I'm back from the surgical robotics laboratory at the university hospital. They want a snake-like surgical robotic arm: a 4 mm instrument with a gripper that works beyond the end of their endoscope robot. Their straight instruments can't reach behind a fold or turn a needle there. With partner laboratories they would take 40 a year.

What they need:
- It goes in through the endoscope's channel, 5.5 mm bore, jaws shut. The jointed part is at least 38 mm long.
- The tip can be placed and turned freely: six movements and the grip. Total bend is at least 200° sideways and 80° up and down, with 150° of roll.
- It holds 0.5 N sideways at the tip. The jaws open 5 mm and pinch with 4 N at their tips.
- The drive end sits at least 500 mm back, on a carriage whose clamp takes round bodies of 55 to 70 mm. There is room for 240 mm by 80 mm across. The whole set weighs at most 600 g.
- Supply is their isolated 24 V, 30 W; commands come by CAN bus.
- Whatever enters the sterile field is flushed from a luer lock syringe (ISO 80369-7), machine washed and steamed at 134 °C. Anything else stays behind a drape.
- A gloved palm must be able to stop it, with up to 100 N. With the power gone, staff must free the patient by hand, without tools.

Their technician has a bench and hand tools, so it must come apart with those at the drive end.

Works cost should stay under €6,000 a set.

We'd build it as any small instrument maker would. In house there is printing in plastic and metal, spark erosion, sheet work, grinding, laser welding, and turning and milling down to watch sizes. Outside we have moulders, foundries, heat treaters, spring winders, board assemblers and the motor and bearing trade.

The designer's answer:

**What 0.5 N at the tip costs at the shoulder**

With the jaws shut, the tip lies 42.6 mm from the first joint, so the payload asks for 0.5 × 42.6 = 21 N·mm; I allow 22. Bending the joint also works against everything that runs through it. I estimate 9 N·mm for the grip's pull and 15 for the rest, so 46 N·mm in all. That load, inside 4 mm, sets the tendons, the steel and the drives.

**Motors at the far end**

A motor in each joint would need a gearhead of nearly 4 mm, with no wall left round it. So the motors stay outside and pull tendons through a 600 mm tail. A continuous elastic spine would save the hinges, but the joints are short. A 0.3 mm nitinol wire bent 45° in a 1.45 mm gap has a radius of 1.85 mm and is strained 0.15 / 1.85 = 8%. I use rigid links with hinges.

**Thirteen tendons in a 4 mm link**

The base and the first four links each have twelve 0.4 mm holes at 1.48 mm radius, with 0.32 mm of wall outside them. Ten holes carry the shoulder, elbow and wrist pairs. Two roll tendons and one grip tendon run in a central liner, where bending hardly changes their length.

The elbow has three hinges on one pair. Driving them separately needs two more pairs, and only two holes are left. The price is that friction and load share out the bend.

At 50° a shoulder tendon keeps a lever of 1.48 cos 25° − 1.08 sin 25° ≈ 0.89 mm. At 60 N, less 7 N·mm of friction, that gives 46 N·mm: nothing to spare on an estimated need. The shoulders therefore get 0.35 mm tungsten cable and the others 0.24 mm. Where a tendon bends out of a link, its hole ends in a bell mouth to spare the strands.

**Pinned hinges**

Tongues rocking in knife-edged seats would need no pins, but the seats take spark erosion on every link. Turned pins serve the cost aim better. Each tongue lies inside a lobe on a stepped pin, whose thick step is laser welded into the lobe.

All thirteen tendons load the first hinge: 230 N of working pull and 36 N in the slack ones. On two 0.62 mm pins that is 133 / 0.30 = 440 MPa of shear on average. The yaw tendons' uneven pull puts about 54 × 1.48 / 1.3 = 61 N more on one pin: 650 MPa. The hardened steel yields in shear at about 750, so the pins have to be worked out for the peaks. Links and pins are 420 stainless, turned, milled and drilled soft, welded, then hardened as one chain to 48 HRC, which also tempers the welds.

**A wrist that things run through**

Both wrist axes cross in a hollow centre 1.2 mm long, held by two ears from each side. Its bore flares both ways, so the roll and grip tendons stay near the middle at 45°. The two wrist pairs lie askew to the axes, and both motors share each move.

**Roll and grip in one sleeve**

The roll tendons wrap a drum in opposite senses. Drum and sleeve are one piece, so gripping doesn't stretch them. A PPSU bush takes the thrust of the grip and roll tendons on a raised land of 2.3 mm²: at working pull (30 + 26) / 2.3 = 24 MPa.

Toggle links would need more pins at the jaw root. Instead the tendon draws a slider straight back by 1.15 mm, and two lips on the sleeve wedge the jaws shut on 30° heels. At a friction of 0.3 each lip presses with 14.5 / (0.5 + 0.26) = 19 N. On levers of about 1.4 mm, with friction helping and the opening spring taking 2 N·mm, each jaw gets about 30 N·mm. Two springs open the jaws, which saves a fourteenth tendon. The wedge lets go by itself up to a friction of tan 30° = 0.58.

**The tail**

Each tendon has its own coil sheath. The sheaths end in a stop in the base, in two soldered bundles. Push and twist don't go through them: a hardened 17-4 PH collar with a keel joins the stop to a 4.6 mm torque shaft. The collar, at 5.3 mm, is the widest thing in the channel.

**Drums, gearheads and current**

I take tail friction as 1.5 times, so a shoulder drum pulls 90 N. At 3.18 mm radius that is 286 N·mm, and I buy a 13 mm, 6 W brushless motor with a 275:1 gearhead rated at 0.3 N·m. That leaves 5% on a guessed friction, which must be measured before ordering. All seven axes use it: one part to buy and stock.

The controllers allow peaks of 108 N at a shoulder drum, 54 N at the grip's and 36 N at the others. The shoulder's peak is 343 N·mm, above the gearhead's continuous rating, so it must be brief. A comparator on each card cuts its bridge at 119 N and 77 N, below the cables' 190 N and 90 N. At 119 N the nearer bearing carries 69 N, and the 4 mm shaft bends at 490 / 6.3 = 78 MPa.

A wrist tendon also crosses every joint behind it and can travel about 6.4 mm, or 117° of drum. The stops stand at ±147°, which leaves 1.6 mm for stretch. From 6 to 20 N a thin tendon stretches by 0.85 × 14 / 6 = 2.0 mm: missed at full pull with every joint at its end, so the stops need more swing.

Seven motors in a row would be 91 mm wide. In a ring on 17.5 mm radius they fit a 62 mm cover, which the carriage's clamp takes.

**Where the sterile side begins**

Steam would ruin motors and boards, so they stay under the drape. Tail and drums form a cassette with nothing electric in it. Between them a sterile adapter clamps the drape's mouth and carries seven acetal discs, which also insulate the patient's side.

Disc and dogs make an Oldham coupling. Each capstan dog can lift 3.2 mm, the height of both keys with play, so the cassette latches at any angle and the turning motors find the keys. Lifting it off frees every drum, so that the arm can go limp and the jaws can open.

**Forty sets a year**

Moulds don't pay at 40, so hood, floor, adapter, cover and cap are printed in PA12. Printed lengths scatter, so the latches have 0.4 mm of play, which the dogs' springs take up. Plates are milled and the column, spacer and sheath hub turned from 6061-T6. Capstan shafts are 303, drums and dogs aluminium. Bearings, cable, sheaths, gearmotors, seals, screws and connectors are bought.

**Leads and boards**

The arm carries no wire. Seven cards stand beside the motors, each with one lead to its motor and one to a hub board. The stop button's two contacts feed two relays in series. Slack in the end cap lets it be lifted aside with its leads plugged in.

**Assembly and service**

1. Pin, weld and harden the chain, then thread the tendons.
2. Press in the journal pin through the thrust bush and fit spring and gripper.
3. Seat the tail in the base.
4. Thread the tail through hood and upper plate, string the sheath hub, lay the tendons into the drums' slits and close the upper plate.
5. Fit the capstan dogs, set the paired tendons to 6 N and lock the drums with set screws.
6. Fit floor and hood; snap on adapter and motor pack.

The hood slides forward along the tail to bare the drums. The drive end needs only hand tools.

**Check against the brief**

- 4 mm: met at 4.0 by the links and the shut jaws, whose backs are rounded, as chamfered corners would stand at 4.4. Missed at the two roll crimps, which stand 0.09 mm proud of the sleeve and must be made slimmer. Missed at the base's rear, 4.5, with 5.2 over the sleeve there; may it stay as it is, inside the channel?
- 5.5 mm channel: met where it is straight, 5.3, jaws shut. With 0.1 mm a side, the stiff 20 mm from base to collar may jam in a bend; the channel's tightest radius is to be asked, and the passage worked out and tested. Released jaws stand 7.2 mm wide and must be pressed shut by the channel's mouth; to be tested.
- Jointed length: met, 42.6 mm from the first joint to the shut jaws' tips.
- Six movements and grip: met. Bend: met, 230° sideways and 95° up and down. Roll: met, 165°.
- 0.5 N: at the shoulders it only just balances, and on estimated tendon resistance, so it is to be tested. Missed at a fully bent elbow: at 20 N a hinge gives 12 N·mm, which the payload alone uses up. That limit must rise beyond the grip tendon's 30 N. Less friction, 30 N gives 30 × 0.83 − 4 = 21 N·mm, which payload and grip tendon, about 12 + 8, all but use up before the wrist and roll tendons are counted; the full limit has to be worked out, with its load on the shoulders. The wrist gives 23 N·mm straight and needs about 20; at 45° its lever is shorter and has to be worked out. The tail collar's keel sees about 270 MPa if the channel doesn't support the base. That is near the yield of annealed 316, of which only 205 MPa is guaranteed, so the collar is hardened 17-4 PH, which yields above 1000; its welds to the 316 stop are to be tested.
- Jaw opening: met, 5.9 mm. Pinch: 30 / 5.9 = 5 N by calculation; to be tested.
- Distance to the drive: met, about 560 mm of free tail.
- Room and clamp: met by the set itself, 215 mm long, 72 mm over the latches, 62 mm at the clamp. Beside the cap there are less than 9 mm to the limit, too few for a socket with a common straight plug. So a fixed lead leaves the cap's side by a right-angle bush and runs back along it, at most 38 mm from the axis where 40 are free: met.
- Mass: planned at 590 g. The pieces add up to about 545 g; I estimate 35 for the tail's shaft, sheaths and tendons and the leads, and 10 for the parts on the boards. To be weighed against 600.
- 24 V: met. 30 W: met by a limit. If every axis reached its cut-off at once, the set would draw 1.45 A or 35 W, so a current sensor on the hub board slows the motors at 1.2 A, which is 1.2 × 24 = 29 W. Normal draw is to be measured.
- CAN bus: wired in, to be tested with the boards. Luer port: met, a bought female lock to ISO 80369-7. Flushing: missed in the arm and inside the sheaths, as the flush tube ends at the collar; the base's flushing windows need a cuff with a luer port, and the sheaths an inlet. Drape: the adapter clamps its mouth; the seal is to be tested.
- Washing and 134 °C steam: to be tested, above all on the printed parts, acetal discs and glue. Alkaline cleaners attack the cassette's bare aluminium; it needs anodising, which isn't in the model yet, and a cleaner made for aluminium, as strong alkali dissolves anodising too.
- 100 N palm: 55 MPa in the rear plate's webs, which yield at 240; the printed cap and cover are to be tested. The supply lead runs back past the stop button, 35 mm from the axis, where a broad palm can meet it; that it gives way and the button still goes down is to be tested.
- Release by hand: two latches, no tools. That arm and jaws then go slack against the tail's friction is to be tested.
- Service with hand tools: met at the drive end for all that is screwed, latched or pinned; glued ferrules and pressed bearings stay on their parts. The welded arm is replaced whole.
- Cost: not costed; to be added up against €6,000. Turned pins, one motor type and printed housings serve it.

Still open: long tendons stretch, so the arm may give by tens of degrees under load until the surgeon winds it in. Uneven elbow sharing may move the tip by up to 8 mm. Both are estimates to be tested, and with sensing only at the motors the surgeon corrects by sight. A tip that yields or jumps can pierce tissue. Elbow and wrist need 0.35 mm tendons too, which would cut the cable's stretch to (0.24 / 0.35)² = 47%. But bending frees up to 1.7 mm of a pair, which the thin tendons take up by their stretch at 6 N; thick ones would have to be set to about 6 / 0.47 = 13 N. Three slack tendons would then put 20 N more on the shoulders, which only just balance, so tendons, set pull and shoulder drives have to be worked out together. The elbow's hinges need a coupling that bends them alike, still to be worked out inside 4 mm. Both needs are missed so far. The model that follows has neither, nor the elbow's higher limit; all three must be made before release. The bush's wear under grip and roll is also to be tested.

design.py (build123d, millimetres) builds the pieces and their assembly, and ends with product, the parts list, where each made piece names the folder of its shop programs. Part 1 of 3:

FILE: design.py
"""Rolling-tip flexible surgical instrument: a 4 mm tendon-driven arm, its tail, its cassette and the motor pack."""

import functools
import math

from build123d import *


# ---------------------------------------------------------------- arm
# Every link lies along x with its front axis at the origin and its rear axis at its span.
LINK_D = 4.0
SHOULDER_SPAN, UPPER_SPAN, LONG_SPAN, SHORT_SPAN, FOREARM_SPAN, HAND_SPAN = 3.6, 9.6, 7.3, 3.5, 4.8, 9.0
BORE_D = 1.6
THROAT_D, THROAT_LENGTH = 1.0, 0.5  # carries the tongues and centres the liner
HOLE_COUNT, HOLE_D, HOLE_RING = 12, 0.4, 1.48  # finest drill, with 0.3 of wall outside it
BEVEL_MOUTH, DRILL_POINT = 0.7, 118  # countersinks where the holes come out of a bevel
BELL_D, BELL_R, LOBE_ROOT = 0.6, 0.8, 0.2  # each tendon hole ends in a polished bell mouth, which stops at the root of a lobe
CRIMP_D, CRIMP_LENGTH, POCKET_D = 0.58, 0.7, 0.6  # tendon anchors
FRONT_GAP, FRONT_LAND = 0.65, 1.8  # axis to face; width of the flat between the 45 degree bevels
REAR_GAP, REAR_LAND = 0.8, 2.7
NOTCH_W, NOTCH_FLOOR, NOTCH_LENGTH, CUTTER_R = 1.7, 1.6, 0.55, 0.5
LOBE_R, LOBE_D, LOBE_GAP = 0.7, 2.56, 1.66
TONGUE_R, TONGUE_BASE, SIDE_PLAY = 0.63, 1.84, 0.03
TONGUE_OUT = LOBE_GAP - 2 * SIDE_PLAY
PIN_SEAT, PIN_HOLE, PIN_TOP = 0.8, 0.65, 1.17
PIN_FIT, PIN_PLAY, PIN_LEAD = 0.02, 0.03, 0.03  # a pin slips into its seat, and is laser welded all round its sunken end

# Tendon holes by their angle, counted from the -y side over the top.
PITCH_HOLES, YAW_HOLES, ELBOW_HOLES = (90, 270), (0, 180), (30, 210)
WRIST_YAW_HOLES, WRIST_PITCH_HOLES = (330, 150), (60, 240)
ALL_HOLES, BEVEL_HOLES = range(0, 360, 360 // HOLE_COUNT), (330, 0, 30, 150, 180, 210)
CORE_SEATS, CORE_RING = (352, 232, 112), 0.15  # the two roll tendons and the grip's, in the liner

# Wrist, about the centre of its ball.
BALL_R, BALL_FLATS = 1.2, 1.68
BALL_BORE, TRUMPET_R, BALL_RIM = 0.7, 0.6, 0.2  # the bore flares both ways from the centre, so that the tendons in it keep their length
EAR_W, EAR_NECK, EAR_GAP = 1.32, 1.18, BALL_FLATS + 2 * SIDE_PLAY
EAR_WAIST = math.sqrt(BALL_R**2 - EAR_NECK**2)
EAR_HOLE, BALL_SEAT, BALL_SEAT_FLOOR, WRIST_PIN_TOP = 0.7, 0.5, 0.53, 1.15  # the seats are blind, and leave the bore smooth
WRIST_GAP, FOREARM_BORE = 1.0, 1.4
CONE_TIP, CONE_R, CONE_BASE, HOUSING_FACE = 0.95, 1.22, 1.5, 3.6
CUP_D, CUP_FLOOR = 1.6, 1.9
HOUSING_POCKET, POCKET_RING = CRIMP_LENGTH + 0.1, 1.4  # the wrist's crimps lie below the thrust face, and 0.3 inside the wall
JOURNAL_SEAT, JOURNAL_SHANK, JOURNAL_PRESS, GRIP_WAY_D = 1.0, 0.8, 0.01, 0.5  # the seat is gauged after hardening, and the shank ground to suit
JOURNAL_D, JOURNAL_LENGTH, JOURNAL_HEAD, JOURNAL_HEAD_H = 1.14, 1.4, 1.7, 0.3
ROLL_WAY_D, ROLL_WAY_ANGLE, ROLL_WAY_IN, ROLL_WAY_OUT = 0.55, 292, 0.55, 1.6  # slanting way of both roll tendons
ROLL_BELL_D, ROLL_BELL_R, CUP_BELL_D = 1.05, 0.5, 0.7  # its bell mouths, toward the drum and in the cup
FLANGE_RIM, FLANGE_W = 2.9, 0.4
BUSH_BORE, BUSH_SPIGOT, BUSH_PRESS, BUSH_HUB, BUSH_FLOAT = 1.2, 0.5, 0.04, 1.75, 0.06
BUSH_LENGTH = JOURNAL_LENGTH - BUSH_FLOAT
LAND_D, LAND_H = 2.1, 0.08  # the bush bears on a raised land, inside the ring of crimp pockets

# Gripper, about the pivot of the open jaws, which lies along y.
ROLL_POSE, ROLL_SWING, JAW_OPEN = 48, 82.5, 30
ROLL_MIDDLE = ROLL_POSE + 270 - ROLL_WAY_ANGLE  # there both roll tendons wrap alike
SHAFT_D, SHAFT_REAR = 3.05, HAND_SPAN - HOUSING_FACE - FLANGE_W  # the drum keeps 0.3 of wall round the return spring
SLEEVE_BORE, SLEEVE_REAR, SLEEVE_FRONT, CHEEK_R = 3.0, 2.4, -0.68, 1.46
SHAFT_BORE, SLEEVE_FLOOR = 2.4, 2.05
SLOT_W, SLOT_EYE, SLOT_END = 0.7, 0.8, 1.55
LIP_X, LIP_Z, LIP_W, LIP_TAPER, MOUTH_W = 0.25, 1.82, 1.5, 1.53, 2.74
HEEL_ANGLE, MOUTH_END = 30, 1.25  # the wedge lets go by itself up to a friction of 0.58, and with the return spring's push up to 0.62
LIP_ROOT = LIP_X + (LIP_Z - SLEEVE_BORE / 2) / math.tan(math.radians(HEEL_ANGLE))
ANCHOR_Y, ANCHOR_Z, SLIT_W, SLIT_FLARE = 0.45, 1.74, 0.3, 0.2  # keyholes for the roll tendons' crimps
FORK_D, NOSE_R, FORK_GAP = 2.95, 1.15, 1.95
FORK_STEP, FORK_FLOOR, SLIDER_D, SLIDER_COLLAR, SLIDER_SPIGOT, SLIDER_END = 0.65, 1.35, 2.3, 1.65, 1.7, 2.3
GRIP_POCKET = CRIMP_LENGTH - 0.05
RETURN_WIRE, RETURN_D, RETURN_COILS, RETURN_FREE = 0.2, 2.3, 4.5, 4.5  # pushes the slider out with 0.55 to 0.94 N
RETURN_LENGTH = SHAFT_REAR - BUSH_SPIGOT - SLIDER_COLLAR
PIVOT_BORE, PIVOT_LENGTH, PIVOT_LEAD = 0.65, 3.9, 0.08
PIVOT_D = PIVOT_BORE - PIN_PLAY
JAW_W, JAW_LENGTH, JAW_RELIEF, JAW_CHAMFER = 2.3, 5.9, 1.35, 0.15
JAW_NOSE, JAW_BROW, JAW_CREST, HEEL_END = 0.75, (5.0, 1.27), 1.15, 0.35
# Two rows of blunt teeth, half a pitch apart, flank a channel; each meshes with the other jaw's other row, and the flat noses meet first.
TOOTH_COUNT, TOOTH_PITCH, TOOTH_FIRST, TOOTH_ANGLE = 8, 0.48, 1.92, 82
TOOTH_CREST, TOOTH_ROOT, CHANNEL_W, CHANNEL_END = 0.09, 0.15, 1.0, 5.7  # crest and root lie either side of the shut jaws' middle
TOOTH_SLOPE, JAW_FLOOR = math.tan(math.radians(TOOTH_ANGLE / 2)), 0.28
JAW_HOLES = (2.96, 4.88)
HUB_R, HUB_T, HUB_PLAY = 0.75, 0.3, 0.03
HUB_OUT = FORK_GAP / 2 - HUB_PLAY
ARBOR_D, ARBOR_LENGTH = 1.8, 2 * (HUB_OUT - HUB_T - HUB_PLAY)
SPRING_WIRE, SPRING_R, SPRING_PITCH, SPRING_TURNS, SPRING_BEND, SPRING_REACH = 0.25, 1.1, 0.255, 4, 0.4, 1.72  # 0.8 N mm open, 2.1 shut
SPRING_FREE = 35  # degrees that the legs would spread beyond the open jaws

# The grip tendon draws the slider straight back, and the roll shaft's lips wedge the jaws shut; two springs open them.
# The lips touch the heels of the open jaws, and lie on them when the jaws are shut.
HEEL_OFFSET = LIP_X * math.sin(math.radians(HEEL_ANGLE + JAW_OPEN)) + LIP_Z * math.cos(math.radians(HEEL_ANGLE + JAW_OPEN))
GRIP_STROKE = round(LIP_X + (LIP_Z * math.cos(math.radians(HEEL_ANGLE)) - HEEL_OFFSET) / math.sin(math.radians(HEEL_ANGLE)), 2)
SLOT_EYES = ((SLOT_EYE - PIVOT_D) / 2, SLOT_END)  # the front eye stops the pivot; behind the shut jaws the slider has 0.2 to spare

# Base and tail, about the first shoulder axis.
BASE_D, FLARE_START, FLARE_END, BASE_END = 4.5, 2.4, 3.5, 6.9
CHAMBER_D, CHAMBER_START = 3.35, 1.95  # the tendons fan out here
SLOT_H, SLOT_START = 2.8, 3.45
WINDOW_W, WINDOW_START, WINDOW_END, WINDOW_ANGLES = 0.45, 1.4, 2.5, (45, 135, 225, 315)
WINDOW_FLOOR = math.sqrt(CHAMBER_D**2 - WINDOW_W**2) / 2
TUBE_D, TUBE_WALL, TUBE_END = 2.4, 0.1, 10.3
STOP_START, STOP_END, STOP_FIT = 3.8, 6.9, 0.02
STOP_SEAT, STOP_FLANGE, STOP_RECESS_L, STOP_RECESS_W, STOP_RECESS = 3.9, 0.9, 3.9, 2.2, 0.6
STOP_SOCKET_D, STOP_SOCKET_DEPTH, STOP_SLANT = 2.1, 0.3, 0.45  # the holes lean toward the axis, to meet the tendons
SHEATH_RING, STOP_RING = 0.67, 0.72  # the sheaths of a bundle, and their holes in the stop
LINER_BORE, LINER_START, LINER_END = 2.05, 9.6, 11.4  # ahead of its liner, solder fills each tube round its bundle
SHRINK_WALL, SHRINK_START, SHRINK_END = 0.18, 4.8, 9.3
TENDON_D, SHOULDER_TENDON_D, SHEATH_D, CORE_D, FLUSH_D = 0.24, 0.35, 0.65, 0.9, 0.9
# The tail collar takes the torque shaft's end and both bundles; its keel runs forward under the tubes and the stop, inside the sleeve
COLLAR_D, COLLAR_START, COLLAR_WALL, COLLAR_BORE, COLLAR_END, COLLAR_LEAD = 5.3, 13, 1.2, 4.2, 20.5, 0.15
KEEL_START, KEEL_D, KEEL_RIB = STOP_START + STOP_FLANGE, 3.2, -0.6
JACKET_D, JACKET_START, JACKET_RING, JACKET_CORE = 4.6, 18, 1.3, 0.47  # the torque shaft, and the two rings of sheaths in it
TAIL_LENGTH, TURN_R, NOSE_X = 600, 33, 60  # the tail makes one half turn on its way to the cassette's nose
TURN_X = (TAIL_LENGTH - math.pi * TURN_R + NOSE_X) / 2
# For each tendon: its bundle and its seat there, then its angle in the torque shaft, where pairs lie side by side and the shoulder's in the middle.
TAIL_SEATS = [(1, 4), (0, 4), (0, 0), (1, 0), (0, 1), (1, 1), (0, 5), (1, 5), (0, 2), (1, 2), (0, 6), (1, 6), (0, 3)]
JACKET_SEATS = [(angle, JACKET_CORE) for angle in (270, 180, 0, 90)] + [(angle, JACKET_RING) for angle in (342, 306, 54, 18, 126, 90, 198, 162, 270)]
FLUSH_SEAT = (234, JACKET_RING)

# ---------------------------------------------------------------- motor pack
# It stays outside the patient, under the sterile adapter's drape; z runs from the gearheads' faces toward the cassette
AXES = 7
MOTOR_RING, MOTOR_D, GEARHEAD_LENGTH, MOTOR_LENGTH, ENCODER_LENGTH = 17.5, 13, 27.6, 21.4, 8
MOTOR_PILOT, MOTOR_PILOT_H, MOTOR_PCD, MOTOR_SHAFT, MOTOR_SHAFT_END, FLAT_DEPTH = 7, 1.2, 9.5, 3, 9.5, 0.3  # 13 mm planetary gearhead face
PLATE_T, MOTOR_PLATE_D, REAR_PLATE_D, MOTOR_WAY_D, LEAD_NOTCH = 3, 58.4, 52, 13.5, 4
PILOT_DEPTH, SHAFT_WAY_D = MOTOR_PILOT_H + 0.2, 4
LEAD_IN = 0.3
COLUMN_D, COLUMN_LENGTH, SPIGOT_D, SPIGOT_H, SPIGOT_FIT, COLUMN_THREAD = 16, 47.2, 8, 1.3, 0.03, 9
DOWEL_D, DOWEL_SEAT, DOWEL_RING, DOWEL_DEPTH = 2, 1.98, 6, 4  # ISO 2338
SPACER_D, SPACER_LENGTH, SPACER_POCKET, SPACER_RING, SPACER_ANGLES = 24, 5.5, 4.5, 8.5, (60, 180, 300)
REAR_PLATE_Z = -COLUMN_LENGTH - PLATE_T
BOARD_T, CARD_W, CARD_TAB_W, CARD_TAB, CARD_RELIEF, CARD_SEAT, CARD_PLAY = 1.6, 20, 10, 2.6, 1.2, 23, 0.15
CARD_LENGTH = COLUMN_LENGTH - 0.4
MOTOR_SOCKET, BUS_SOCKET = (-15.5, 2.7), (-7, -5.4)  # on a card
POST_RING, POST_H, POST_AF, POST_STUD, POST_THREAD = 20.5, 10, 4, 3, 6
HUB_BOARD_D, HUB_BOARD_HOLE, HUB_BOARD_Z, HUB_SOCKET_RING = 52, 14, REAR_PLATE_Z - POST_H, 21.5
POWER_SOCKET, STOP_SOCKET = (0, 12.5), (12, 0)  # on the hub board
COVER_D, COVER_WALL, PANEL_T, PRINT_PLAY, BOSS_D, HEAD_ROOM = 62, 1.5, 3, 0.3, 7.5, 5
FACE_Z = PLATE_T + SPACER_LENGTH + PANEL_T  # the face that the sterile adapter sits on
SUNK_HEAD, SINK_D = 6.72, 6.9  # ISO 10642 M3
CAP_Z, CAP_FLOOR, CAP_LIP, CAP_SEAT = -69, -84, 3, 10
STOP_D, STOP_DEPTH = 12, 17
INLET_D, INLET_DEPTH, INLET_Z, INLET_FACE, INLET_PAD = 9, 7, -76.5, 29.8, 12  # in the cap's side; only its lead passes the stop button, 35 from the axis
INLET_ELBOW_D, INLET_ELBOW_H, SUPPLY_D, SUPPLY_H, SUPPLY_SHOWN = 8, 8, 4, 5.5, 18  # the supply lead turns back along the cap, within 40 of the axis

# Each axis drives through an Oldham coupling: a dog on the motor, an insulating disc in the sterile adapter and a sprung dog on the capstan
DOG_D, DOG_BORE, DOG_SCREW, KEY_W, KEY_H, KEY_LEAD, KEY_PLAY, KEY_GAP = 8.3, 3.02, 1.7, 2, 1.5, 0.3, 0.05, 0.1
MOTOR_DOG_Z, MOTOR_DOG_LENGTH = 5, 6.7
SEAL_BORE, SEAL_CORD, SEAL_GROOVE, SEAL_SEAT, SEAL_Z = 6, 1.5, 2, 8.5, FACE_Z - PANEL_T / 2  # O-ring 6 x 1.5
DISC_Z, DISC_LENGTH, DISC_FLANGE = MOTOR_DOG_Z + MOTOR_DOG_LENGTH, 6.5, 9.7  # 4 mm and more of creepage to the patient's side
DISC_NECK, DISC_FLANGE_T = 1.8, 1.2
STOP_SCREW, CAPSTAN_SWING = 5, 147  # a motor dog's long set screw meets the spacer's rim: the axis's end stops and its home
# A capstan dog slides on a cross pin. It lifts by both keys' height until the turning motor finds them, and drops by the play and the scatter of both pairs of latches.
DOG_LIFT, DOG_DROP, DOG_SLOT_START, DOG_SLIDE_BORE, DOG_FLOOR, CAPSTAN_DOG_LENGTH = 2 * (KEY_H + KEY_GAP), 1.3, 1.8, 3.05, 1, 9
CROSS_PIN_D, CROSS_PIN_SEAT, CROSS_PIN_LENGTH, CROSS_PIN_EDGE = 1.5, 1.48, 8, 1.5  # ISO 2338
CAPSTAN_DOG_Z = DISC_Z + DISC_LENGTH + CAPSTAN_DOG_LENGTH
CROSS_PIN_Z = CAPSTAN_DOG_Z - DOG_SLOT_START - DOG_DROP
DOG_WIRE, DOG_SPRING_D, DOG_COILS, DOG_FREE = 0.3, 4.2, 5, 11.5  # 0.9 to 1.9 N

# ---------------------------------------------------------------- sterile adapter
# It comes sterile, with the mouth of the drape clamped between its frame and its lid. The frame's latches lie under the drape, the lid's outside it
FRAME_T, FRAME_FLOOR, LID_T, LID_SPIGOT, FRAME_BOSS = 5, 1.2, 2, 1.5, 6
FRAME_SCREW, FRAME_SCREW_LENGTH, FRAME_PILOT = 2.2, 6.5, 1.8  # ISO 7049
DISC_WAY, DISC_POCKET = DOG_D + 2 * PRINT_PLAY, DISC_FLANGE + 2 * PRINT_PLAY
LID_Z = FACE_Z + FRAME_T
CASSETTE_Z = LID_Z + LID_T
PEG_D, PEG_H, PEG_RING = 4, 4, 25
LATCH_W, LATCH_T, LATCH_GAP, LATCH_BARB, LATCH_RAMP, LATCH_LIP, CATCH_H = 12, 2, 1.2, 0.7, 30, 5, 0.9
LATCH_REACH, LATCH_PLAY = 15.5, 0.4  # the play covers the scatter of two printed lengths, and the dogs' springs take it up

# ---------------------------------------------------------------- cassette
# It holds nothing electric, and is flushed, washed and sterilised as one with arm and tail
FLOOR_T, FLOOR_LIP, FLOOR_TOP, SCREW_SEAT = 2, 2, CASSETTE_Z + LATCH_REACH, 3
BEARING_PLATE_D, SHEATH_WAY_D, LOWER_PLATE_Z = 48, 16, 33
HUB_D, HUB_BORE, HUB_LENGTH, HUB_THREAD, STACK_RING = 24, 17, 15.5, 6, 10.25
HUB_Z = LOWER_PLATE_Z + PLATE_T
UPPER_PLATE_Z = HUB_Z + HUB_LENGTH
NOSE_Z = UPPER_PLATE_Z + PLATE_T
BEARING_D, BEARING_W, FLANGE_D, FLANGE_T, RACE_D = 7, 3, 8.1, 0.8, 4.3  # SF683-2RS
BEARING_SEAT, BEARING_JOURNAL = 7.01, 3.005
CAPSTAN_D, CAPSTAN_FIT = 4, 0.02
CAPSTAN_Z, CAPSTAN_TOP = CROSS_PIN_Z - CROSS_PIN_EDGE, NOSE_Z
DOG_SPRING_LENGTH = HUB_Z + FLANGE_T - BEARING_W - CAPSTAN_DOG_Z  # up to the lower bearing's inner ring
CAPSTAN_BODY = (HUB_Z + FLANGE_T, UPPER_PLATE_Z - FLANGE_T - 0.05)
DRUM_D, DRUM_RIM, DRUM_HUB, DRUM_BARREL, DRUM_FLANGE, DRUM_ANCHOR = 6, 10, 3.6, 2.4, 0.6, 3.4
DRUM_LENGTH = DRUM_HUB + DRUM_BARREL + DRUM_FLANGE
DRUM_SCREWS, DRUM_WINDOW, DRUM_SLIT = (45, -45), 1.6, 0.4  # the crimped tendon is laid into the slit; a pin in the window turns the drum
DRUM_INSET, TENDON_INSET = 1.1, 5.3  # bearing plate to drum; drum's end to the tendon's lead
WRAP_R = (DRUM_D + TENDON_D) / 2
LEAD_ANGLE = math.degrees(math.asin(WRAP_R / MOTOR_RING))
FERRULE_HOLE, FERRULE_D, FERRULE_SHANK, FERRULE_LEAD = 1.6, 1.57, 3.2, 0.15
FERRULE_HEAD, FERRULE_HEAD_H, FERRULE_FUNNEL, SOCKET_D, SOCKET_DEPTH = 2.4, 0.4, 1.4, 0.7, 2
FERRULE_SEAT = math.sqrt(HUB_BORE**2 - FERRULE_HEAD**2) / 2
# Each sheath seats in its own ferrule. The drums are set to 6 N a tendon, which stretches tendon and sheath by 0.85 mm: bending frees up to 1.7 mm of a pair.
# Between gland and hub the sheaths bow out like a bird cage, so that each can feed 4 mm in or out as the tail is flexed.
NOSE_TIP_Z, NOSE_TIP_D, BOW_RING, NECK_RING = 100, 24, 10, 2.6
RINSE_HOLE, RINSE_Z = 5, HUB_Z + HUB_LENGTH / 2
PORT_ANGLE, PORT_Z, PORT_FACE, PORT_PAD, PORT_PAD_T = 283, 74, 26, 10, 6
PORT_THREAD, PORT_STEM, PORT_AF, PORT_NUT_H = 5, 10, 8, 2.7  # M5
LUER_D, LUER_DEPTH, LUER_TAPER = 4.3, 7.5, 0.06  # ISO 80369-7
GLAND_D, GLAND_THREAD, GLAND_AF, GLAND_H, GLAND_NUT_AF, GLAND_NUT_H = 12, 8, 15, 19, 17, 5  # M12x1.5 to EN 62444

MOTOR_ANGLES = [360 * k / AXES for k in range(AXES)]
VALLEYS = [angle + 180 / AXES for angle in MOTOR_ANGLES]
SCREW_ANGLES = [VALLEYS[k] for k in (0, 2, 4, 6)]
DOWEL_ANGLES = [VALLEYS[k] for k in (1, 5)]  # not opposite, so that dowels and pegs fit one way only
INLET_ANGLE = VALLEYS[1]
LEADS = [(axis, side) for axis in range(AXES) for side in (1, -1)][:-1]  # the grip has one tendon
CLEARANCE = {1.6: 1.8, 2: 2.2, 2.5: 2.7, 3: 3.4, 4: 4.5}  # ISO 273
PITCH = {1.6: 0.35, 2: 0.4, 2.5: 0.45, 3: 0.5, 4: 0.7, 5: 0.8}

UP = (Align.CENTER, Align.CENTER, Align.MIN)
DOWN = (Align.CENTER, Align.CENTER, Align.MAX)


def polar(radius, angle):
    return radius * math.cos(math.radians(angle)), radius * math.sin(math.radians(angle))


def ring(angle, radius=HOLE_RING):
    """y and z of a tendon at that angle."""
    across, up = polar(radius, angle)
    return -across, up


def tangent(point, radius, side):
    """Where a line from the point touches a circle about the origin; side 1 is anticlockwise of the point."""
    return polar(radius, math.degrees(math.atan2(point[1], point[0]) + side * math.acos(radius / math.hypot(*point))))


def heel(length):
    """Height of a jaw's heel, that far ahead of the pivot."""
    return HEEL_OFFSET / math.cos(math.radians(HEEL_ANGLE)) + length * math.tan(math.radians(HEEL_ANGLE))


def lead_place(axis, side):
    """Angle and height at which a tendon leaves the sheath hub for its drum; side 1 is the lower drum."""
    inset = DRUM_INSET + TENDON_INSET
    return MOTOR_ANGLES[axis] + side * LEAD_ANGLE, HUB_Z + inset if side > 0 else UPPER_PLATE_Z - inset


def outline(plane, points):
    with BuildSketch(plane) as sketch:
        with BuildLine():
            Polyline(*points, close=True)
        make_face()
    return sketch.sketch


def discs(x, diameter, centres=((0, 0),)):
    """Circles across the arm."""
    with BuildSketch(Plane.YZ.offset(x)) as sketch:
        with Locations(*centres):
            Circle(diameter / 2)
    return sketch.sketch


def bolt_circle(z, diameter, radius=0, angles=(0,)):
    """Circles across the motor pack or the cassette."""
    with BuildSketch(Plane.XY.offset(z)) as sketch:
        with Locations(*[polar(radius, angle) for angle in angles]):
            Circle(diameter / 2)
    return sketch.sketch


def tendon_holes(x, angles=ALL_HOLES, diameter=HOLE_D):
    return discs(x, diameter, [ring(angle) for angle in angles])


def round_end(plane, radius, length):
    """A lug's outline: round about the origin, and straight for that length along x."""
    with BuildSketch(plane) as sketch:
        Circle(radius)
        with Locations((length / 2, 0)):
            Rectangle(abs(length), 2 * radius)
    return sketch.sketch


def bevels(plane, face, land, way):
    """The two 45 degree corners that come off a link's end; way points into the link."""
    with BuildSketch(plane) as sketch:
        with BuildLine():
            Polyline((face, land / 2), (face + way * LINK_D / 2, (land + LINK_D) / 2), (face, (land + LINK_D) / 2), close=True)
        make_face()
        mirror(about=Plane.XZ)
    return sketch.sketch


def mouth(across, land):
    """How far behind a link's face a hole comes out of the bevel."""
    return max(abs(across) - land / 2, 0)


def point_depth(diameter):
    return diameter / 2 / math.tan(math.radians(DRILL_POINT / 2))


def bevel_mouths(twist=0):
    """Where the side holes leave the front bevels; each plane's normal points into the metal."""
    places = [ring(angle) for angle in BEVEL_HOLES]
    return [Rot(twist, 0, 0) * Plane((FRONT_GAP + mouth(y, FRONT_LAND), y, z), z_dir=(1, -math.copysign(1, y), 0)).location for y, z in places]


def rear_bevel_mouths(x):
    places = [ring(angle) for angle in YAW_HOLES]
    return [Plane((x - mouth(y, REAR_LAND), y, z), z_dir=(-1, -math.copysign(1, y), 0)).location for y, z in places]


def bell_mouths(x, way, angles=ALL_HOLES, land=LINK_D, twist=0):
    """Where the holes leave a face or, beyond its land, a bevel; way points into the metal."""
    places = [ring(angle) for angle in angles]
    return [Rot(twist, 0, 0) * Plane((x + way * mouth(y, land + BEVEL_MOUTH), y, z), z_dir=(way, 0, 0)).location for y, z in places]


def bells(places, bore=HOLE_D, rim=BELL_D, radius=BELL_R, reach=0):
    """A round flare from each rim into its bore; reach clears the way in front of a slanting one."""
    depth = math.sqrt(radius**2 - (radius - (rim - bore) / 2) ** 2)
    with BuildPart() as bell:
        with BuildSketch(Plane.XZ):
            with Locations((0, -reach)):
                Rectangle(rim / 2, depth + reach, align=(Align.MIN, Align.MIN))
            with Locations((bore / 2 + radius, depth)):
                Circle(radius, mode=Mode.SUBTRACT)
        revolve(axis=Axis.Z)
    return [place * bell.part for place in places]


def countersinks(places, diameter):
    with BuildPart() as part:
        with Locations(*places):
            Cone(diameter / 2, 0, point_depth(diameter), align=UP)
    return part.part


@functools.cache
def lobes():
    """The round halves of a hinge about z."""
    with BuildPart() as part:
        extrude(discs(-LOBE_R, LOBE_D), LOBE_R + FRONT_GAP + LOBE_ROOT)
        extrude(round_end(Plane.XY, LOBE_R, FRONT_GAP + LOBE_ROOT), LINK_D, both=True, mode=Mode.INTERSECT)
        Box(LINK_D, LINK_D, LOBE_GAP, mode=Mode.SUBTRACT)
        Hole(PIN_SEAT / 2)
    return part.part


@functools.cache
def rear_end():
    """The rear of a link about its hinge: bevels, notches and two triangular tongues."""
    corner = (-REAR_GAP, TONGUE_BASE / 2)
    touch = tangent(corner, TONGUE_R, -1)
    with BuildPart() as part:
        extrude(discs(-REAR_GAP, LINK_D), -(LINK_D - REAR_LAND) / 2)
        extrude(bevels(Plane.XY, -REAR_GAP, REAR_LAND, -1), LINK_D, both=True, mode=Mode.SUBTRACT)
        with BuildSketch(Plane.YZ.offset(-REAR_GAP)):
            with GridLocations(0, 2 * NOTCH_FLOOR + LINK_D, 1, 2):
                RectangleRounded(NOTCH_W, LINK_D, CUTTER_R)
        extrude(amount=-NOTCH_LENGTH, mode=Mode.SUBTRACT)
        with BuildSketch(Plane.XY.offset(THROAT_D / 2), Plane.XY.offset(-TONGUE_OUT / 2)):
            with BuildLine():
                Polyline(touch, corner, (corner[0], -corner[1]), (touch[0], -touch[1]))
                ThreePointArc(touch, (TONGUE_R, 0), (touch[0], -touch[1]))
            make_face()
            Circle(PIN_HOLE / 2, mode=Mode.SUBTRACT)
        extrude(amount=(TONGUE_OUT - THROAT_D) / 2, dir=(0, 0, 1))
    return part.part


def barrel_end(span):
    return span - REAR_GAP - (LINK_D - REAR_LAND) / 2


def pocket_floor(angle):
    """How far behind a link's front axis the crimp of that tendon seats."""
    return FRONT_GAP + mouth(ring(angle)[0], FRONT_LAND) + CRIMP_LENGTH


def link(span, anchors=(), twist=0):
    """A left/right hinge in front and, turned by twist, another behind; the tendons in anchors end here."""
    rear, turn = span - REAR_GAP, Rot(twist, 0, 0)
    with BuildPart() as part:
        extrude(turn * discs(FRONT_GAP, LINK_D), barrel_end(span) - FRONT_GAP)
        with Locations(Location((span, 0, 0), (twist, 0, 0))):
            add(rear_end())
        extrude(bevels(Plane.XY, FRONT_GAP, FRONT_LAND, 1), LINK_D, both=True, mode=Mode.SUBTRACT)
        extrude(discs(0, BORE_D), rear - THROAT_LENGTH, mode=Mode.SUBTRACT)
        extrude(discs(0, THROAT_D), rear, mode=Mode.SUBTRACT)
        extrude(tendon_holes(FRONT_GAP), span, mode=Mode.SUBTRACT)
        add(bells(bell_mouths(FRONT_GAP, 1, land=FRONT_LAND) + bell_mouths(rear, -1, twist=twist)), mode=Mode.SUBTRACT)
        add(countersinks(bevel_mouths() + [turn * place for place in rear_bevel_mouths(rear)], BEVEL_MOUTH), mode=Mode.SUBTRACT)
        add(lobes())
        if anchors:
            extrude(tendon_holes(-LOBE_R, anchors, POCKET_D), pocket_floor(anchors[0]) + LOBE_R, mode=Mode.SUBTRACT)
    return part.part


def make_shoulder_link():
    return link(SHOULDER_SPAN, PITCH_HOLES, twist=90)


def make_upper_arm():
    return link(UPPER_SPAN, YAW_HOLES)


def make_long_elbow_link():
    return link(LONG_SPAN)


def make_short_elbow_link():
    return link(SHORT_SPAN)


def ears(plane, length):
    """Two ears on the ball's flats, round outside like the ball; their pins lie along the plane's normal."""
    with BuildPart() as part:
        Sphere(BALL_R, rotation=(0, 90, 0))
        extrude(discs(0, 2 * EAR_NECK), length)
        extrude(round_end(plane, EAR_W / 2, length), LINK_D, both=True, mode=Mode.INTERSECT)
        with Locations(plane):
            Box(LINK_D, LINK_D, EAR_GAP, mode=Mode.SUBTRACT)
            Hole(EAR_HOLE / 2)
    return part.part


def make_forearm():
    wrist = WRIST_YAW_HOLES + WRIST_PITCH_HOLES
    with BuildPart() as part:
        extrude(discs(WRIST_GAP, LINK_D), barrel_end(FOREARM_SPAN) - WRIST_GAP)
        with Locations((FOREARM_SPAN, 0, 0)):
            add(rear_end())
        add(ears(Plane.XY, WRIST_GAP))
        extrude(discs(0, FOREARM_BORE), FOREARM_SPAN - REAR_GAP - THROAT_LENGTH, mode=Mode.SUBTRACT)
        extrude(discs(0, THROAT_D), FOREARM_SPAN - REAR_GAP, mode=Mode.SUBTRACT)
        extrude(tendon_holes(WRIST_GAP, ELBOW_HOLES + wrist), FOREARM_SPAN, mode=Mode.SUBTRACT)
        extrude(tendon_holes(WRIST_GAP, ELBOW_HOLES, POCKET_D), CRIMP_LENGTH, mode=Mode.SUBTRACT)
        add(bells(bell_mouths(WRIST_GAP, 1, wrist) + bell_mouths(FOREARM_SPAN - REAR_GAP, -1, ELBOW_HOLES + wrist)), mode=Mode.SUBTRACT)
    return part.part


def make_wrist_centre():
    with BuildPart() as part:
        with BuildSketch(Plane.XY) as section:
            Circle(BALL_R)
            with Locations((0, BALL_BORE / 2 + TRUMPET_R)):
                Circle(TRUMPET_R, mode=Mode.INTERSECT)
            fillet(section.vertices().group_by(Axis.Y)[-1], BALL_RIM)
        revolve(axis=Axis.X)
        Box(LINK_D, BALL_FLATS, BALL_FLATS, mode=Mode.INTERSECT)
        with Locations(*[Rot(turn, 0, 0) * Pos(0, 0, BALL_SEAT_FLOOR) for turn in range(0, 360, 90)]):
            Cylinder(BALL_SEAT / 2, BALL_R, align=UP, mode=Mode.SUBTRACT)
    return part.part


# A pin's two steps from its outer end: diameter, and how far from the link's axis each starts and ends.
HINGE_PIN = ((PIN_SEAT - PIN_FIT, PIN_TOP, LOBE_GAP / 2), (PIN_HOLE - PIN_PLAY, LOBE_GAP / 2, THROAT_D / 2))
WRIST_PIN = ((EAR_HOLE - PIN_FIT, WRIST_PIN_TOP, EAR_GAP / 2), (BALL_SEAT - PIN_PLAY, EAR_GAP / 2, BALL_SEAT_FLOOR + SIDE_PLAY))


def stepped_pin(steps):
    with BuildPart() as part:
        for diameter, outer, inner in steps:
            extrude(bolt_circle(inner, diameter), outer - inner)
        chamfer(part.faces().sort_by(Axis.Z)[0].edges(), PIN_LEAD)
    return part.part


def make_hinge_pin():
    """Its thick step is welded into a lobe; a tongue runs on its thin one."""
    return stepped_pin(HINGE_PIN)


def make_wrist_pin():
    """Its thick step is welded into an ear; the wrist centre runs on its thin one."""
    return stepped_pin(WRIST_PIN)


def roll_way():
    """Both ends of the slanting hole that takes the roll tendons from the wrist's centre to the drum."""
    return Vector(-CUP_FLOOR, *ring(ROLL_WAY_ANGLE, ROLL_WAY_IN)), Vector(-HOUSING_FACE, *ring(ROLL_WAY_ANGLE, ROLL_WAY_OUT))


def roll_mouths():
    inner, outer = roll_way()
    return Plane(inner, z_dir=outer - inner).location, Plane(outer, z_dir=inner - outer).location


def make_roll_housing():
    inner, outer = roll_way()
    anchors = WRIST_YAW_HOLES + WRIST_PITCH_HOLES
    with BuildPart() as part:
        revolve(outline(Plane.XY, [
            (-CONE_TIP, CUP_D / 2), (-CONE_TIP, CONE_R), (-CONE_BASE, LINK_D / 2), (-HOUSING_FACE, LINK_D / 2),
            (-HOUSING_FACE, GRIP_WAY_D / 2), (-CUP_FLOOR, GRIP_WAY_D / 2), (-CUP_FLOOR, CUP_D / 2)]), Axis.X)
        add(ears(Plane.XZ, -CONE_TIP))
        extrude(discs(-HOUSING_FACE, JOURNAL_SEAT), JOURNAL_SHANK + 0.1, mode=Mode.SUBTRACT)
        extrude(tendon_holes(-HOUSING_FACE, anchors), HOUSING_FACE, mode=Mode.SUBTRACT)
        extrude(discs(-HOUSING_FACE, POCKET_D, [ring(angle, POCKET_RING) for angle in anchors]), HOUSING_POCKET, mode=Mode.SUBTRACT)
        with Locations(Plane((inner + outer) / 2, z_dir=outer - inner)):
            Cylinder(ROLL_WAY_D / 2, (outer - inner).length + ROLL_WAY_D, mode=Mode.SUBTRACT)
        add(bells(roll_mouths()[:1], ROLL_WAY_D, CUP_BELL_D, reach=ROLL_WAY_D / 2), mode=Mode.SUBTRACT)
        add(bells(roll_mouths()[1:], ROLL_WAY_D, ROLL_BELL_D, ROLL_BELL_R, ROLL_WAY_D), mode=Mode.SUBTRACT)
        add(bells([Pos(-CUP_FLOOR) * Rot(0, -90, 0)], GRIP_WAY_D, CUP_BELL_D), mode=Mode.SUBTRACT)
        add(bells(bell_mouths(-CONE_TIP, -1, anchors)), mode=Mode.SUBTRACT)
    return part.part


def tube(outside, bore, length):
    with BuildPart() as part:
        extrude(discs(0, outside), length)
        extrude(discs(0, bore), length, mode=Mode.SUBTRACT)
    return part.part


def make_journal_pin():
    """Pressed into the roll housing up to its shoulder, at x = 0; the grip tendon runs through it."""
    with BuildPart() as part:
        extrude(discs(0, JOURNAL_SEAT + JOURNAL_PRESS), JOURNAL_SHANK)
        chamfer(part.faces().sort_by(Axis.X)[-1].edges(), PIN_LEAD)
        extrude(discs(0, JOURNAL_D), -JOURNAL_LENGTH)
        extrude(discs(-JOURNAL_LENGTH, JOURNAL_HEAD), -JOURNAL_HEAD_H)
        extrude(discs(0, HOLE_D), LINK_D, both=True, mode=Mode.SUBTRACT)
    return part.part


def make_thrust_bush():
    """Its land bears on the roll housing, at x = 0; the return spring sits on its spigot, round its hub."""
    with BuildPart() as part:
        extrude(discs(0, LAND_D), -LAND_H)
        extrude(discs(-LAND_H, FLANGE_RIM), LAND_H - FLANGE_W)
        extrude(discs(-FLANGE_W, SHAFT_BORE + BUSH_PRESS), -BUSH_SPIGOT)
        chamfer(part.faces().sort_by(Axis.X)[0].edges(), PIN_LEAD)
        extrude(discs(0, BUSH_HUB), -BUSH_LENGTH)
        extrude(discs(0, BUSH_BORE), -BUSH_LENGTH, mode=Mode.SUBTRACT)
    return part.part


def keyhole(side):
    """A roll crimp's pocket and the flared slit that its tendon leaves by, as x and y."""
    start, half, slit = SLEEVE_FLOOR - CRIMP_LENGTH, POCKET_D / 2, SLIT_W / 2
    corners = [(start, -half), (SLEEVE_FLOOR, -half), (SLEEVE_FLOOR, -slit), (SLEEVE_REAR, -slit),
               (SLEEVE_REAR, slit + SLIT_FLARE), (SLEEVE_FLOOR, slit), (SLEEVE_FLOOR, half), (start, half)]
    return [(x, side * (ANCHOR_Y + y)) for x, y in corners]


def make_roll_shaft():
    """The drum that the roll tendons wrap, and the slotted sleeve whose two lips wedge the jaws shut."""
    centre = SLEEVE_FRONT + CHEEK_R
    with BuildPart() as part:
        revolve(outline(Plane.XY, [
            (SLEEVE_FRONT, SLEEVE_BORE / 2), (SLEEVE_FRONT, LINK_D / 2), (SLEEVE_REAR, LINK_D / 2), (SLEEVE_REAR, SHAFT_D / 2),
            (SHAFT_REAR, SHAFT_D / 2), (SHAFT_REAR, SHAFT_BORE / 2), (SLEEVE_FLOOR, SHAFT_BORE / 2), (SLEEVE_FLOOR, SLEEVE_BORE / 2)]), Axis.X)
        with BuildSketch(Plane.XZ):  # round cheeks
            with Locations((centre, 0)):
                Rectangle(LINK_D, 2 * CHEEK_R, align=(Align.MAX, Align.CENTER))
                Circle(CHEEK_R, mode=Mode.SUBTRACT)
        extrude(amount=LINK_D, both=True, mode=Mode.SUBTRACT)
        corners = [(LIP_X, LIP_W / 2), (LIP_TAPER, MOUTH_W / 2), (LIP_TAPER, LINK_D), (-LINK_D, LINK_D)]
        for side in (1, -1):  # tapering lips
            extrude(outline(Plane.XY.offset(side * CHEEK_R), corners + [(x, -y) for x, y in reversed(corners)]), LINK_D, dir=(0, 0, side), mode=Mode.SUBTRACT)
        for x, height in ((LIP_ROOT, SLEEVE_BORE), (SLEEVE_FRONT, 2 * LIP_Z + 2 * (LIP_X - SLEEVE_FRONT) * math.tan(math.radians(HEEL_ANGLE)))):
            with BuildSketch(Plane.YZ.offset(x)):
                RectangleRounded(MOUTH_W, height, CUTTER_R)
        loft(ruled=True, mode=Mode.SUBTRACT)
        with BuildSketch(Plane.YZ.offset(LIP_ROOT)):  # room for the heels
            RectangleRounded(MOUTH_W, SLEEVE_BORE, CUTTER_R)
        extrude(amount=MOUTH_END - LIP_ROOT, mode=Mode.SUBTRACT)
        with BuildSketch(Plane.XZ):  # the pivot's slot, with an eye at each end
            with Locations(*[(x, 0) for x in SLOT_EYES]):
                Circle(SLOT_EYE / 2)
            with Locations((sum(SLOT_EYES) / 2, 0)):
                Rectangle(SLOT_EYES[1] - SLOT_EYES[0], SLOT_W)
        extrude(amount=LINK_D, both=True, mode=Mode.SUBTRACT)
        for side in (1, -1):
            extrude(outline(Plane.XY, keyhole(side)), LINK_D, dir=(0, 0, 1), mode=Mode.SUBTRACT)
    return part.part


def make_slider():
    """The fork that carries the jaws. The grip tendon's crimp sits on its axis, so that it is pulled square."""
    with BuildPart() as part:
        extrude(discs(FORK_STEP, FORK_D), -NOSE_R - FORK_STEP)
        extrude(discs(FORK_STEP, SLIDER_D), SLIDER_COLLAR - FORK_STEP)
        extrude(discs(SLIDER_COLLAR, SLIDER_SPIGOT), SLIDER_END - SLIDER_COLLAR)
        with BuildSketch(Plane.XZ):
            Rectangle(LINK_D, LINK_D, align=(Align.MAX, Align.CENTER))
            Circle(NOSE_R, mode=Mode.SUBTRACT)
            Circle(PIVOT_BORE / 2)
        extrude(amount=LINK_D, both=True, mode=Mode.SUBTRACT)
        with Locations((FORK_FLOOR, 0, 0)):
            Box(LINK_D, FORK_GAP, LINK_D, align=(Align.MAX, Align.CENTER, Align.CENTER), mode=Mode.SUBTRACT)
        extrude(discs(FORK_FLOOR, POCKET_D), GRIP_POCKET, mode=Mode.SUBTRACT)
        extrude(discs(FORK_FLOOR, HOLE_D), SLIDER_END, mode=Mode.SUBTRACT)
    return part.part


def coil(outside, wire, length):
    """A compression spring as it sits."""
    with BuildPart() as part:
        Cylinder(outside / 2, length, align=UP)
        Hole(outside / 2 - wire)
    return part.part


def make_return_spring():
    return coil(RETURN_D, RETURN_WIRE, RETURN_LENGTH)


def jaw_back():
    """The corners of a jaw's back from nose to heel, as x and z of the upper jaw when shut."""
    return [(-JAW_LENGTH, JAW_NOSE), (-JAW_BROW[0], JAW_BROW[1]), (-JAW_CREST, heel(JAW_CREST)), (-HEEL_END, heel(HEEL_END))]


def jaw_root():
    return -math.sqrt(JAW_RELIEF**2 - JAW_FLOOR**2), JAW_FLOOR


def tooth_gaps(side):
    """The places of the gaps in a row, from the one behind its first tooth to the one ahead of its last."""
    return [-TOOTH_FIRST - (k - (side + 1) / 4) * TOOTH_PITCH for k in range(TOOTH_COUNT + 1)]


def tooth_row(side):
    """One row's corners from the root's floor to the nose's flat, as x and z."""
    gaps, flank = tooth_gaps(side), (TOOTH_ROOT + TOOTH_CREST) * TOOTH_SLOPE
    corners = [(gaps[0] + (JAW_FLOOR - TOOTH_ROOT) * TOOTH_SLOPE, JAW_FLOOR)]
    for rear, front in zip(gaps, gaps[1:]):
        corners += [(rear - flank, -TOOTH_CREST), (front + flank, -TOOTH_CREST), (front, TOOTH_ROOT)]
    nose = TOOTH_ROOT * TOOTH_SLOPE
    return corners + [(gaps[-1] - nose, 0)] if side > 0 else corners[:-1] + [(gaps[-1] + nose, 0)]

def make_jaw():
    back, root = jaw_back(), jaw_root()
    rear, front = tangent(back[-1], HUB_R, -1), tangent(root, HUB_R, 1)
    with BuildPart() as part:
        with BuildSketch(Plane.XZ):
            with BuildLine():
                Polyline(front, root, (-JAW_LENGTH, JAW_FLOOR), *back, rear)
                ThreePointArc(rear, polar(HUB_R, -45), front)
            make_face()
            Circle(PIVOT_BORE / 2, mode=Mode.SUBTRACT)
        extrude(amount=JAW_W / 2, both=True)
        flanks = part.edges().filter_by(lambda edge: abs(abs(edge.center().Y) - JAW_W / 2) < 0.01)
        chamfer(flanks.filter_by(lambda edge: edge.center().Z > JAW_NOSE and edge.center().X < -HEEL_END), JAW_CHAMFER)
        extrude(discs(0, LINK_D), 2 * LINK_D, both=True, mode=Mode.INTERSECT)  # the shut jaws' backs are as round as the links
        for side in (1, -1):
            extrude(outline(Plane.XZ, tooth_row(side) + [(-JAW_LENGTH, 0), (-JAW_LENGTH, JAW_FLOOR)]), JAW_W / 2, dir=(0, side, 0))
        channel = Plane.XY.offset(JAW_FLOOR).shift_origin((CHANNEL_W / 2 - CHANNEL_END, 0, JAW_FLOOR))
        extrude(round_end(channel, CHANNEL_W / 2, CHANNEL_END - CHANNEL_W / 2 + root[0]), -JAW_W, mode=Mode.SUBTRACT)
        for y, reach in ((HUB_OUT, JAW_W), (HUB_OUT - HUB_T, -JAW_W)):  # only a thin hub enters the fork
            with BuildSketch(Plane.XZ.offset(-y)):
                Circle(JAW_RELIEF)
                with Locations((-HEEL_END, 0)):
                    Rectangle(JAW_W, LINK_D, align=(Align.MIN, Align.CENTER))
            extrude(amount=-reach, mode=Mode.SUBTRACT)
        with Locations(*[(-length, 0, 0) for length in JAW_HOLES]):
            Hole(HOLE_D / 2)
    return part.part


def make_pivot_pin():
    with BuildPart() as part:
        Cylinder(PIVOT_D / 2, PIVOT_LENGTH)
        chamfer(part.edges().filter_by(GeomType.CIRCLE), PIVOT_LEAD)
    return part.part


def make_spring_arbor():
    with BuildPart() as part:
        Cylinder(ARBOR_D / 2, ARBOR_LENGTH)
        Hole(PIVOT_BORE / 2)
    return part.part


def spring_form():
    """The jaw spring as it sits: where its coil starts (degrees from x), how far it winds, its first bend and its straight legs."""
    lift = JAW_FLOOR - SPRING_WIRE / 2 + SPRING_BEND
    lean = math.degrees(math.asin(lift / (SPRING_R + SPRING_BEND)))
    leg = SPRING_REACH - (SPRING_R + SPRING_BEND) * math.cos(math.radians(lean))
    return JAW_OPEN + lean, SPRING_TURNS * 360 - 2 * (JAW_OPEN + lean), 90 - lean, leg


def spring_tips():
    """The ends of the spring's legs, each under the root of a jaw."""
    rise = spring_form()[1] / 360 * SPRING_PITCH
    tip = Vector(SPRING_REACH, JAW_FLOOR - SPRING_WIRE / 2).rotate(Axis.Z, JAW_OPEN)
    return Vector(tip.X, tip.Y, 0), Vector(tip.X, -tip.Y, rise)


def make_jaw_spring():
    start, wind, bend, leg = spring_form()
    tips = spring_tips()
    with BuildPart() as part:
        with BuildLine() as wire:
            turns = Helix(SPRING_PITCH, tips[1].Z, SPRING_R, mode=Mode.PRIVATE).rotate(Axis.Z, start)
            add(turns)
            for tip, side, end in zip(tips, (1, -1), (0, 1)):
                knee = tip - Vector(*polar(leg, side * JAW_OPEN))
                TangentArc(turns @ end, knee, tangent=-side * (turns % end))
                Line(knee, tip)
        with BuildSketch(Plane(tips[0], z_dir=(*polar(1, JAW_OPEN), 0))):
            Circle(SPRING_WIRE / 2)
        sweep(path=wire.wire(), is_frenet=False)
    return part.part


def make_crimp():
    with BuildPart() as part:
        extrude(discs(0, CRIMP_D), -CRIMP_LENGTH)
        chamfer(part.edges().filter_by(GeomType.CIRCLE), 0.06)
        extrude(discs(0, SHOULDER_TENDON_D), -CRIMP_LENGTH, mode=Mode.SUBTRACT)
    return part.part


def make_base():
    flare = (FLARE_START + FLARE_END) / 2, (LINK_D + BASE_D) / 4
    with BuildPart() as part:
        with BuildSketch(Plane.XY):
            with BuildLine():
                Polyline((FLARE_END, BASE_D / 2), (BASE_END, BASE_D / 2), (BASE_END, CHAMBER_D / 2), (CHAMBER_START, CHAMBER_D / 2),
                         (CHAMBER_START, BORE_D / 2), (FRONT_GAP, BORE_D / 2), (FRONT_GAP, LINK_D / 2), (FLARE_START, LINK_D / 2))
                TangentArc((FLARE_START, LINK_D / 2), flare, tangent=(1, 0))
                TangentArc((FLARE_END, BASE_D / 2), flare, tangent=(-1, 0))
            make_face()
        revolve(axis=Axis.X)
        extrude(bevels(Plane.XZ, FRONT_GAP, FRONT_LAND, 1), LINK_D, both=True, mode=Mode.SUBTRACT)
        extrude(tendon_holes(FRONT_GAP), CHAMBER_START - FRONT_GAP + HOLE_D / 2, mode=Mode.SUBTRACT)
        add(bells(bell_mouths(FRONT_GAP, 1, land=FRONT_LAND, twist=90) + bell_mouths(CHAMBER_START, -1)), mode=Mode.SUBTRACT)
        add(countersinks(bevel_mouths(90), BEVEL_MOUTH), mode=Mode.SUBTRACT)
        add(lobes(), rotation=(90, 0, 0))
        extrude(round_end(Plane.XZ.shift_origin((SLOT_START + SLOT_H / 2, 0, 0)), SLOT_H / 2, BASE_END), BASE_D, both=True, mode=Mode.SUBTRACT)
        with BuildSketch(Plane.YZ.offset(STOP_START)):  # seat of the sheath stop
            SlotCenterToCenter(TUBE_D, TUBE_D + 2 * STOP_FIT)
            Circle(STOP_SEAT / 2)
        extrude(amount=BASE_END, mode=Mode.SUBTRACT)
        with Locations(*[Rot(angle, 0, 0) * Pos(WINDOW_START, 0, WINDOW_FLOOR) for angle in WINDOW_ANGLES]):  # flushing windows, open to the chamber
            Box(WINDOW_END - WINDOW_START, WINDOW_W, 1, align=(Align.MIN, Align.CENTER, Align.MIN), mode=Mode.SUBTRACT)
    return part.part


def sheath_seat(number, radius=SHEATH_RING, slant=0):
    """y and z of a tendon's sheath in the two bundles of seven and six, moved by slant toward the axis."""
    bundle, seat = TAIL_SEATS[number]
    y, z = ring(60 * seat, radius if seat < 6 else 0)
    side = -1 if bundle else 1
    return side * (y - TUBE_D / 2 + slant), side * z


def stop_way(number):
    """Both ends of a tendon's hole through the sheath stop."""
    return Vector(STOP_START + STOP_RECESS, *sheath_seat(number, STOP_RING, STOP_SLANT)), Vector(STOP_END - STOP_SOCKET_DEPTH, *sheath_seat(number, STOP_RING))


def stop_recess():
    with BuildSketch(Plane.YZ.offset(STOP_START)) as sketch:
        SlotOverall(STOP_RECESS_L, STOP_RECESS_W)
    return sketch.sketch


def stop_mouths():
    return [Plane(front, z_dir=rear - front).location for front, rear in map(stop_way, range(len(TAIL_SEATS)))]


def make_sheath_stop():
    """The sheaths stand in its two sockets; its flange takes their thrust to the base's shoulder."""
    with BuildPart() as part:
        with BuildSketch(Plane.YZ.offset(STOP_START)):
            SlotCenterToCenter(TUBE_D, TUBE_D)
        extrude(amount=STOP_END - STOP_START)
        extrude(discs(STOP_START, STOP_SEAT - 2 * STOP_FIT), STOP_FLANGE)
        extrude(stop_recess(), STOP_RECESS, mode=Mode.SUBTRACT)
        extrude(discs(STOP_END, STOP_SOCKET_D, [(TUBE_D / 2, 0), (-TUBE_D / 2, 0)]), -STOP_SOCKET_DEPTH, mode=Mode.SUBTRACT)
        ways = [stop_way(number) for number in range(len(TAIL_SEATS))]
        with Locations(*[Plane((front + rear) / 2, z_dir=rear - front) for front, rear in ways]):
            Cylinder(HOLE_D / 2, (ways[0][1] - ways[0][0]).length + HOLE_D / 2, mode=Mode.SUBTRACT)
        add(bells(stop_mouths(), reach=HOLE_D / 4), mode=Mode.SUBTRACT)
    return part.part


def tendon_size(number):
    return SHOULDER_TENDON_D if number < len(PITCH_HOLES + YAW_HOLES) else TENDON_D


def make_tendon_seal():
    """Silicone, poured into the stop's recess round the taut, waxed tendons; it wipes them, and keeps blood out of their sheaths."""
    seats = [ring(angle) for angle in PITCH_HOLES + YAW_HOLES + ELBOW_HOLES + WRIST_YAW_HOLES + WRIST_PITCH_HOLES] + [ring(angle, CORE_RING) for angle in CORE_SEATS]
    with BuildPart() as part:
        extrude(stop_recess(), STOP_RECESS)
        for number, seat in enumerate(seats):
            rear = stop_way(number)[0]
            with Locations(Plane(rear, z_dir=rear - Vector(CHAMBER_START, *seat))):
                Cylinder(tendon_size(number) / 2, LINK_D, mode=Mode.SUBTRACT)
    return part.part


def make_tail_collar():
    """The torque shaft is welded into its socket and the bundles are soldered into its wall; its keel is welded along the stop and both tubes."""
    bundles = [(TUBE_D / 2, 0), (-TUBE_D / 2, 0)]
    with BuildPart() as part:
        extrude(discs(KEEL_START, KEEL_D), COLLAR_START - KEEL_START)
        for start, top in ((COLLAR_START, KEEL_RIB), (STOP_END, -TUBE_D / 2)):
            with Locations((start, 0, top)):
                Box(start, KEEL_D, KEEL_D, align=(Align.MAX, Align.CENTER, Align.MIN), mode=Mode.SUBTRACT)
        extrude(discs(STOP_END, TUBE_D, bundles), COLLAR_START, mode=Mode.SUBTRACT)
        extrude(discs(COLLAR_START, COLLAR_D), COLLAR_END - COLLAR_START)
        chamfer(part.edges().filter_by(GeomType.CIRCLE).group_by(SortBy.RADIUS)[-1].sort_by(Axis.X)[0], COLLAR_LEAD)
        extrude(discs(COLLAR_START + COLLAR_WALL, COLLAR_BORE), COLLAR_END, mode=Mode.SUBTRACT)
        extrude(discs(JACKET_START, JACKET_D), COLLAR_END, mode=Mode.SUBTRACT)
        extrude(discs(COLLAR_START, STOP_SOCKET_D, bundles), COLLAR_END, mode=Mode.SUBTRACT)
    return part.part


def make_tail_tube():
    return tube(TUBE_D, TUBE_D - 2 * TUBE_WALL, TUBE_END - STOP_END)


def make_tail_liner():
    return tube(TUBE_D - 2 * TUBE_WALL, LINER_BORE, LINER_END - LINER_START)


def wrap(wall):
    """The outline that lies that far outside both tubes and the keel."""
    lean = -math.degrees(math.acos((KEEL_D - TUBE_D) / TUBE_D))
    (y, z), keel = polar(TUBE_D / 2 + wall, lean), polar(KEEL_D / 2 + wall, lean)
    with BuildSketch(Plane.YZ) as sketch:
        with BuildLine():
            Polyline(keel, (TUBE_D / 2 + y, z), (-TUBE_D / 2 - y, z), (-keel[0], keel[1]))
            ThreePointArc(keel, (0, -KEEL_D / 2 - wall), (-keel[0], keel[1]))
        make_face()
        SlotCenterToCenter(TUBE_D, TUBE_D + 2 * wall)
    return sketch.sketch


def make_shrink_sleeve():
    with BuildPart() as part:
        extrude(wrap(SHRINK_WALL), SHRINK_END - SHRINK_START, dir=(1, 0, 0))
        extrude(wrap(0), SHRINK_END - SHRINK_START, dir=(1, 0, 0), mode=Mode.SUBTRACT)
    return part.part


def motor_screw_spots():
    return [Vector(MOTOR_RING, side * MOTOR_PCD / 2).rotate(Axis.Z, angle) for angle in MOTOR_ANGLES for side in (1, -1)]


def card_slots():
    with BuildSketch() as sketch:
        with PolarLocations(CARD_SEAT + BOARD_T / 2, AXES, VALLEYS[0]):
            SlotCenterToCenter(CARD_TAB_W, BOARD_T + 2 * CARD_PLAY, rotation=90)
    return sketch.sketch


def make_motor_plate():
    with BuildPart() as part:
        Cylinder(MOTOR_PLATE_D / 2, PLATE_T, align=UP)
        Hole(SPIGOT_D / 2)
        for holes in (bolt_circle(0, DOWEL_D, DOWEL_RING), card_slots()):
            extrude(holes, PLATE_T, mode=Mode.SUBTRACT)
        with Locations((0, 0, PLATE_T)), PolarLocations(MOTOR_RING, AXES):
            CounterBoreHole(SHAFT_WAY_D / 2, MOTOR_PILOT / 2, PILOT_DEPTH)
        with Locations(*motor_screw_spots()):
            Hole(CLEARANCE[1.6] / 2)
    return part.part


def make_bearing_plate():
    with BuildPart() as part:
        Cylinder(BEARING_PLATE_D / 2, PLATE_T, align=UP)
        Hole(SHEATH_WAY_D / 2)
        for holes in (bolt_circle(0, BEARING_SEAT, MOTOR_RING, MOTOR_ANGLES), bolt_circle(0, DOWEL_D, STACK_RING, DOWEL_ANGLES),
                      bolt_circle(0, CLEARANCE[2], STACK_RING, SCREW_ANGLES), bolt_circle(0, 2.5, POST_RING, SCREW_ANGLES)):
            extrude(holes, PLATE_T, mode=Mode.SUBTRACT)
    return part.part


def make_rear_plate():
    with BuildPart() as part:
        Cylinder(REAR_PLATE_D / 2, PLATE_T, align=UP)
        with Locations((0, 0, PLATE_T)):
            CounterBoreHole(CLEARANCE[4] / 2, SPIGOT_D / 2, PLATE_T / 2)
        for holes in (bolt_circle(0, MOTOR_WAY_D, MOTOR_RING, MOTOR_ANGLES), bolt_circle(0, DOWEL_D, DOWEL_RING),
                      bolt_circle(0, 2.5, POST_RING, SCREW_ANGLES), card_slots()):
            extrude(holes, PLATE_T, mode=Mode.SUBTRACT)
        with PolarLocations(MOTOR_RING, AXES):  # notches that let the plate pass the motors' leads
            Box(MOTOR_WAY_D, LEAD_NOTCH, PLATE_T, align=(Align.MIN, Align.CENTER, Align.MIN), mode=Mode.SUBTRACT)
    return part.part
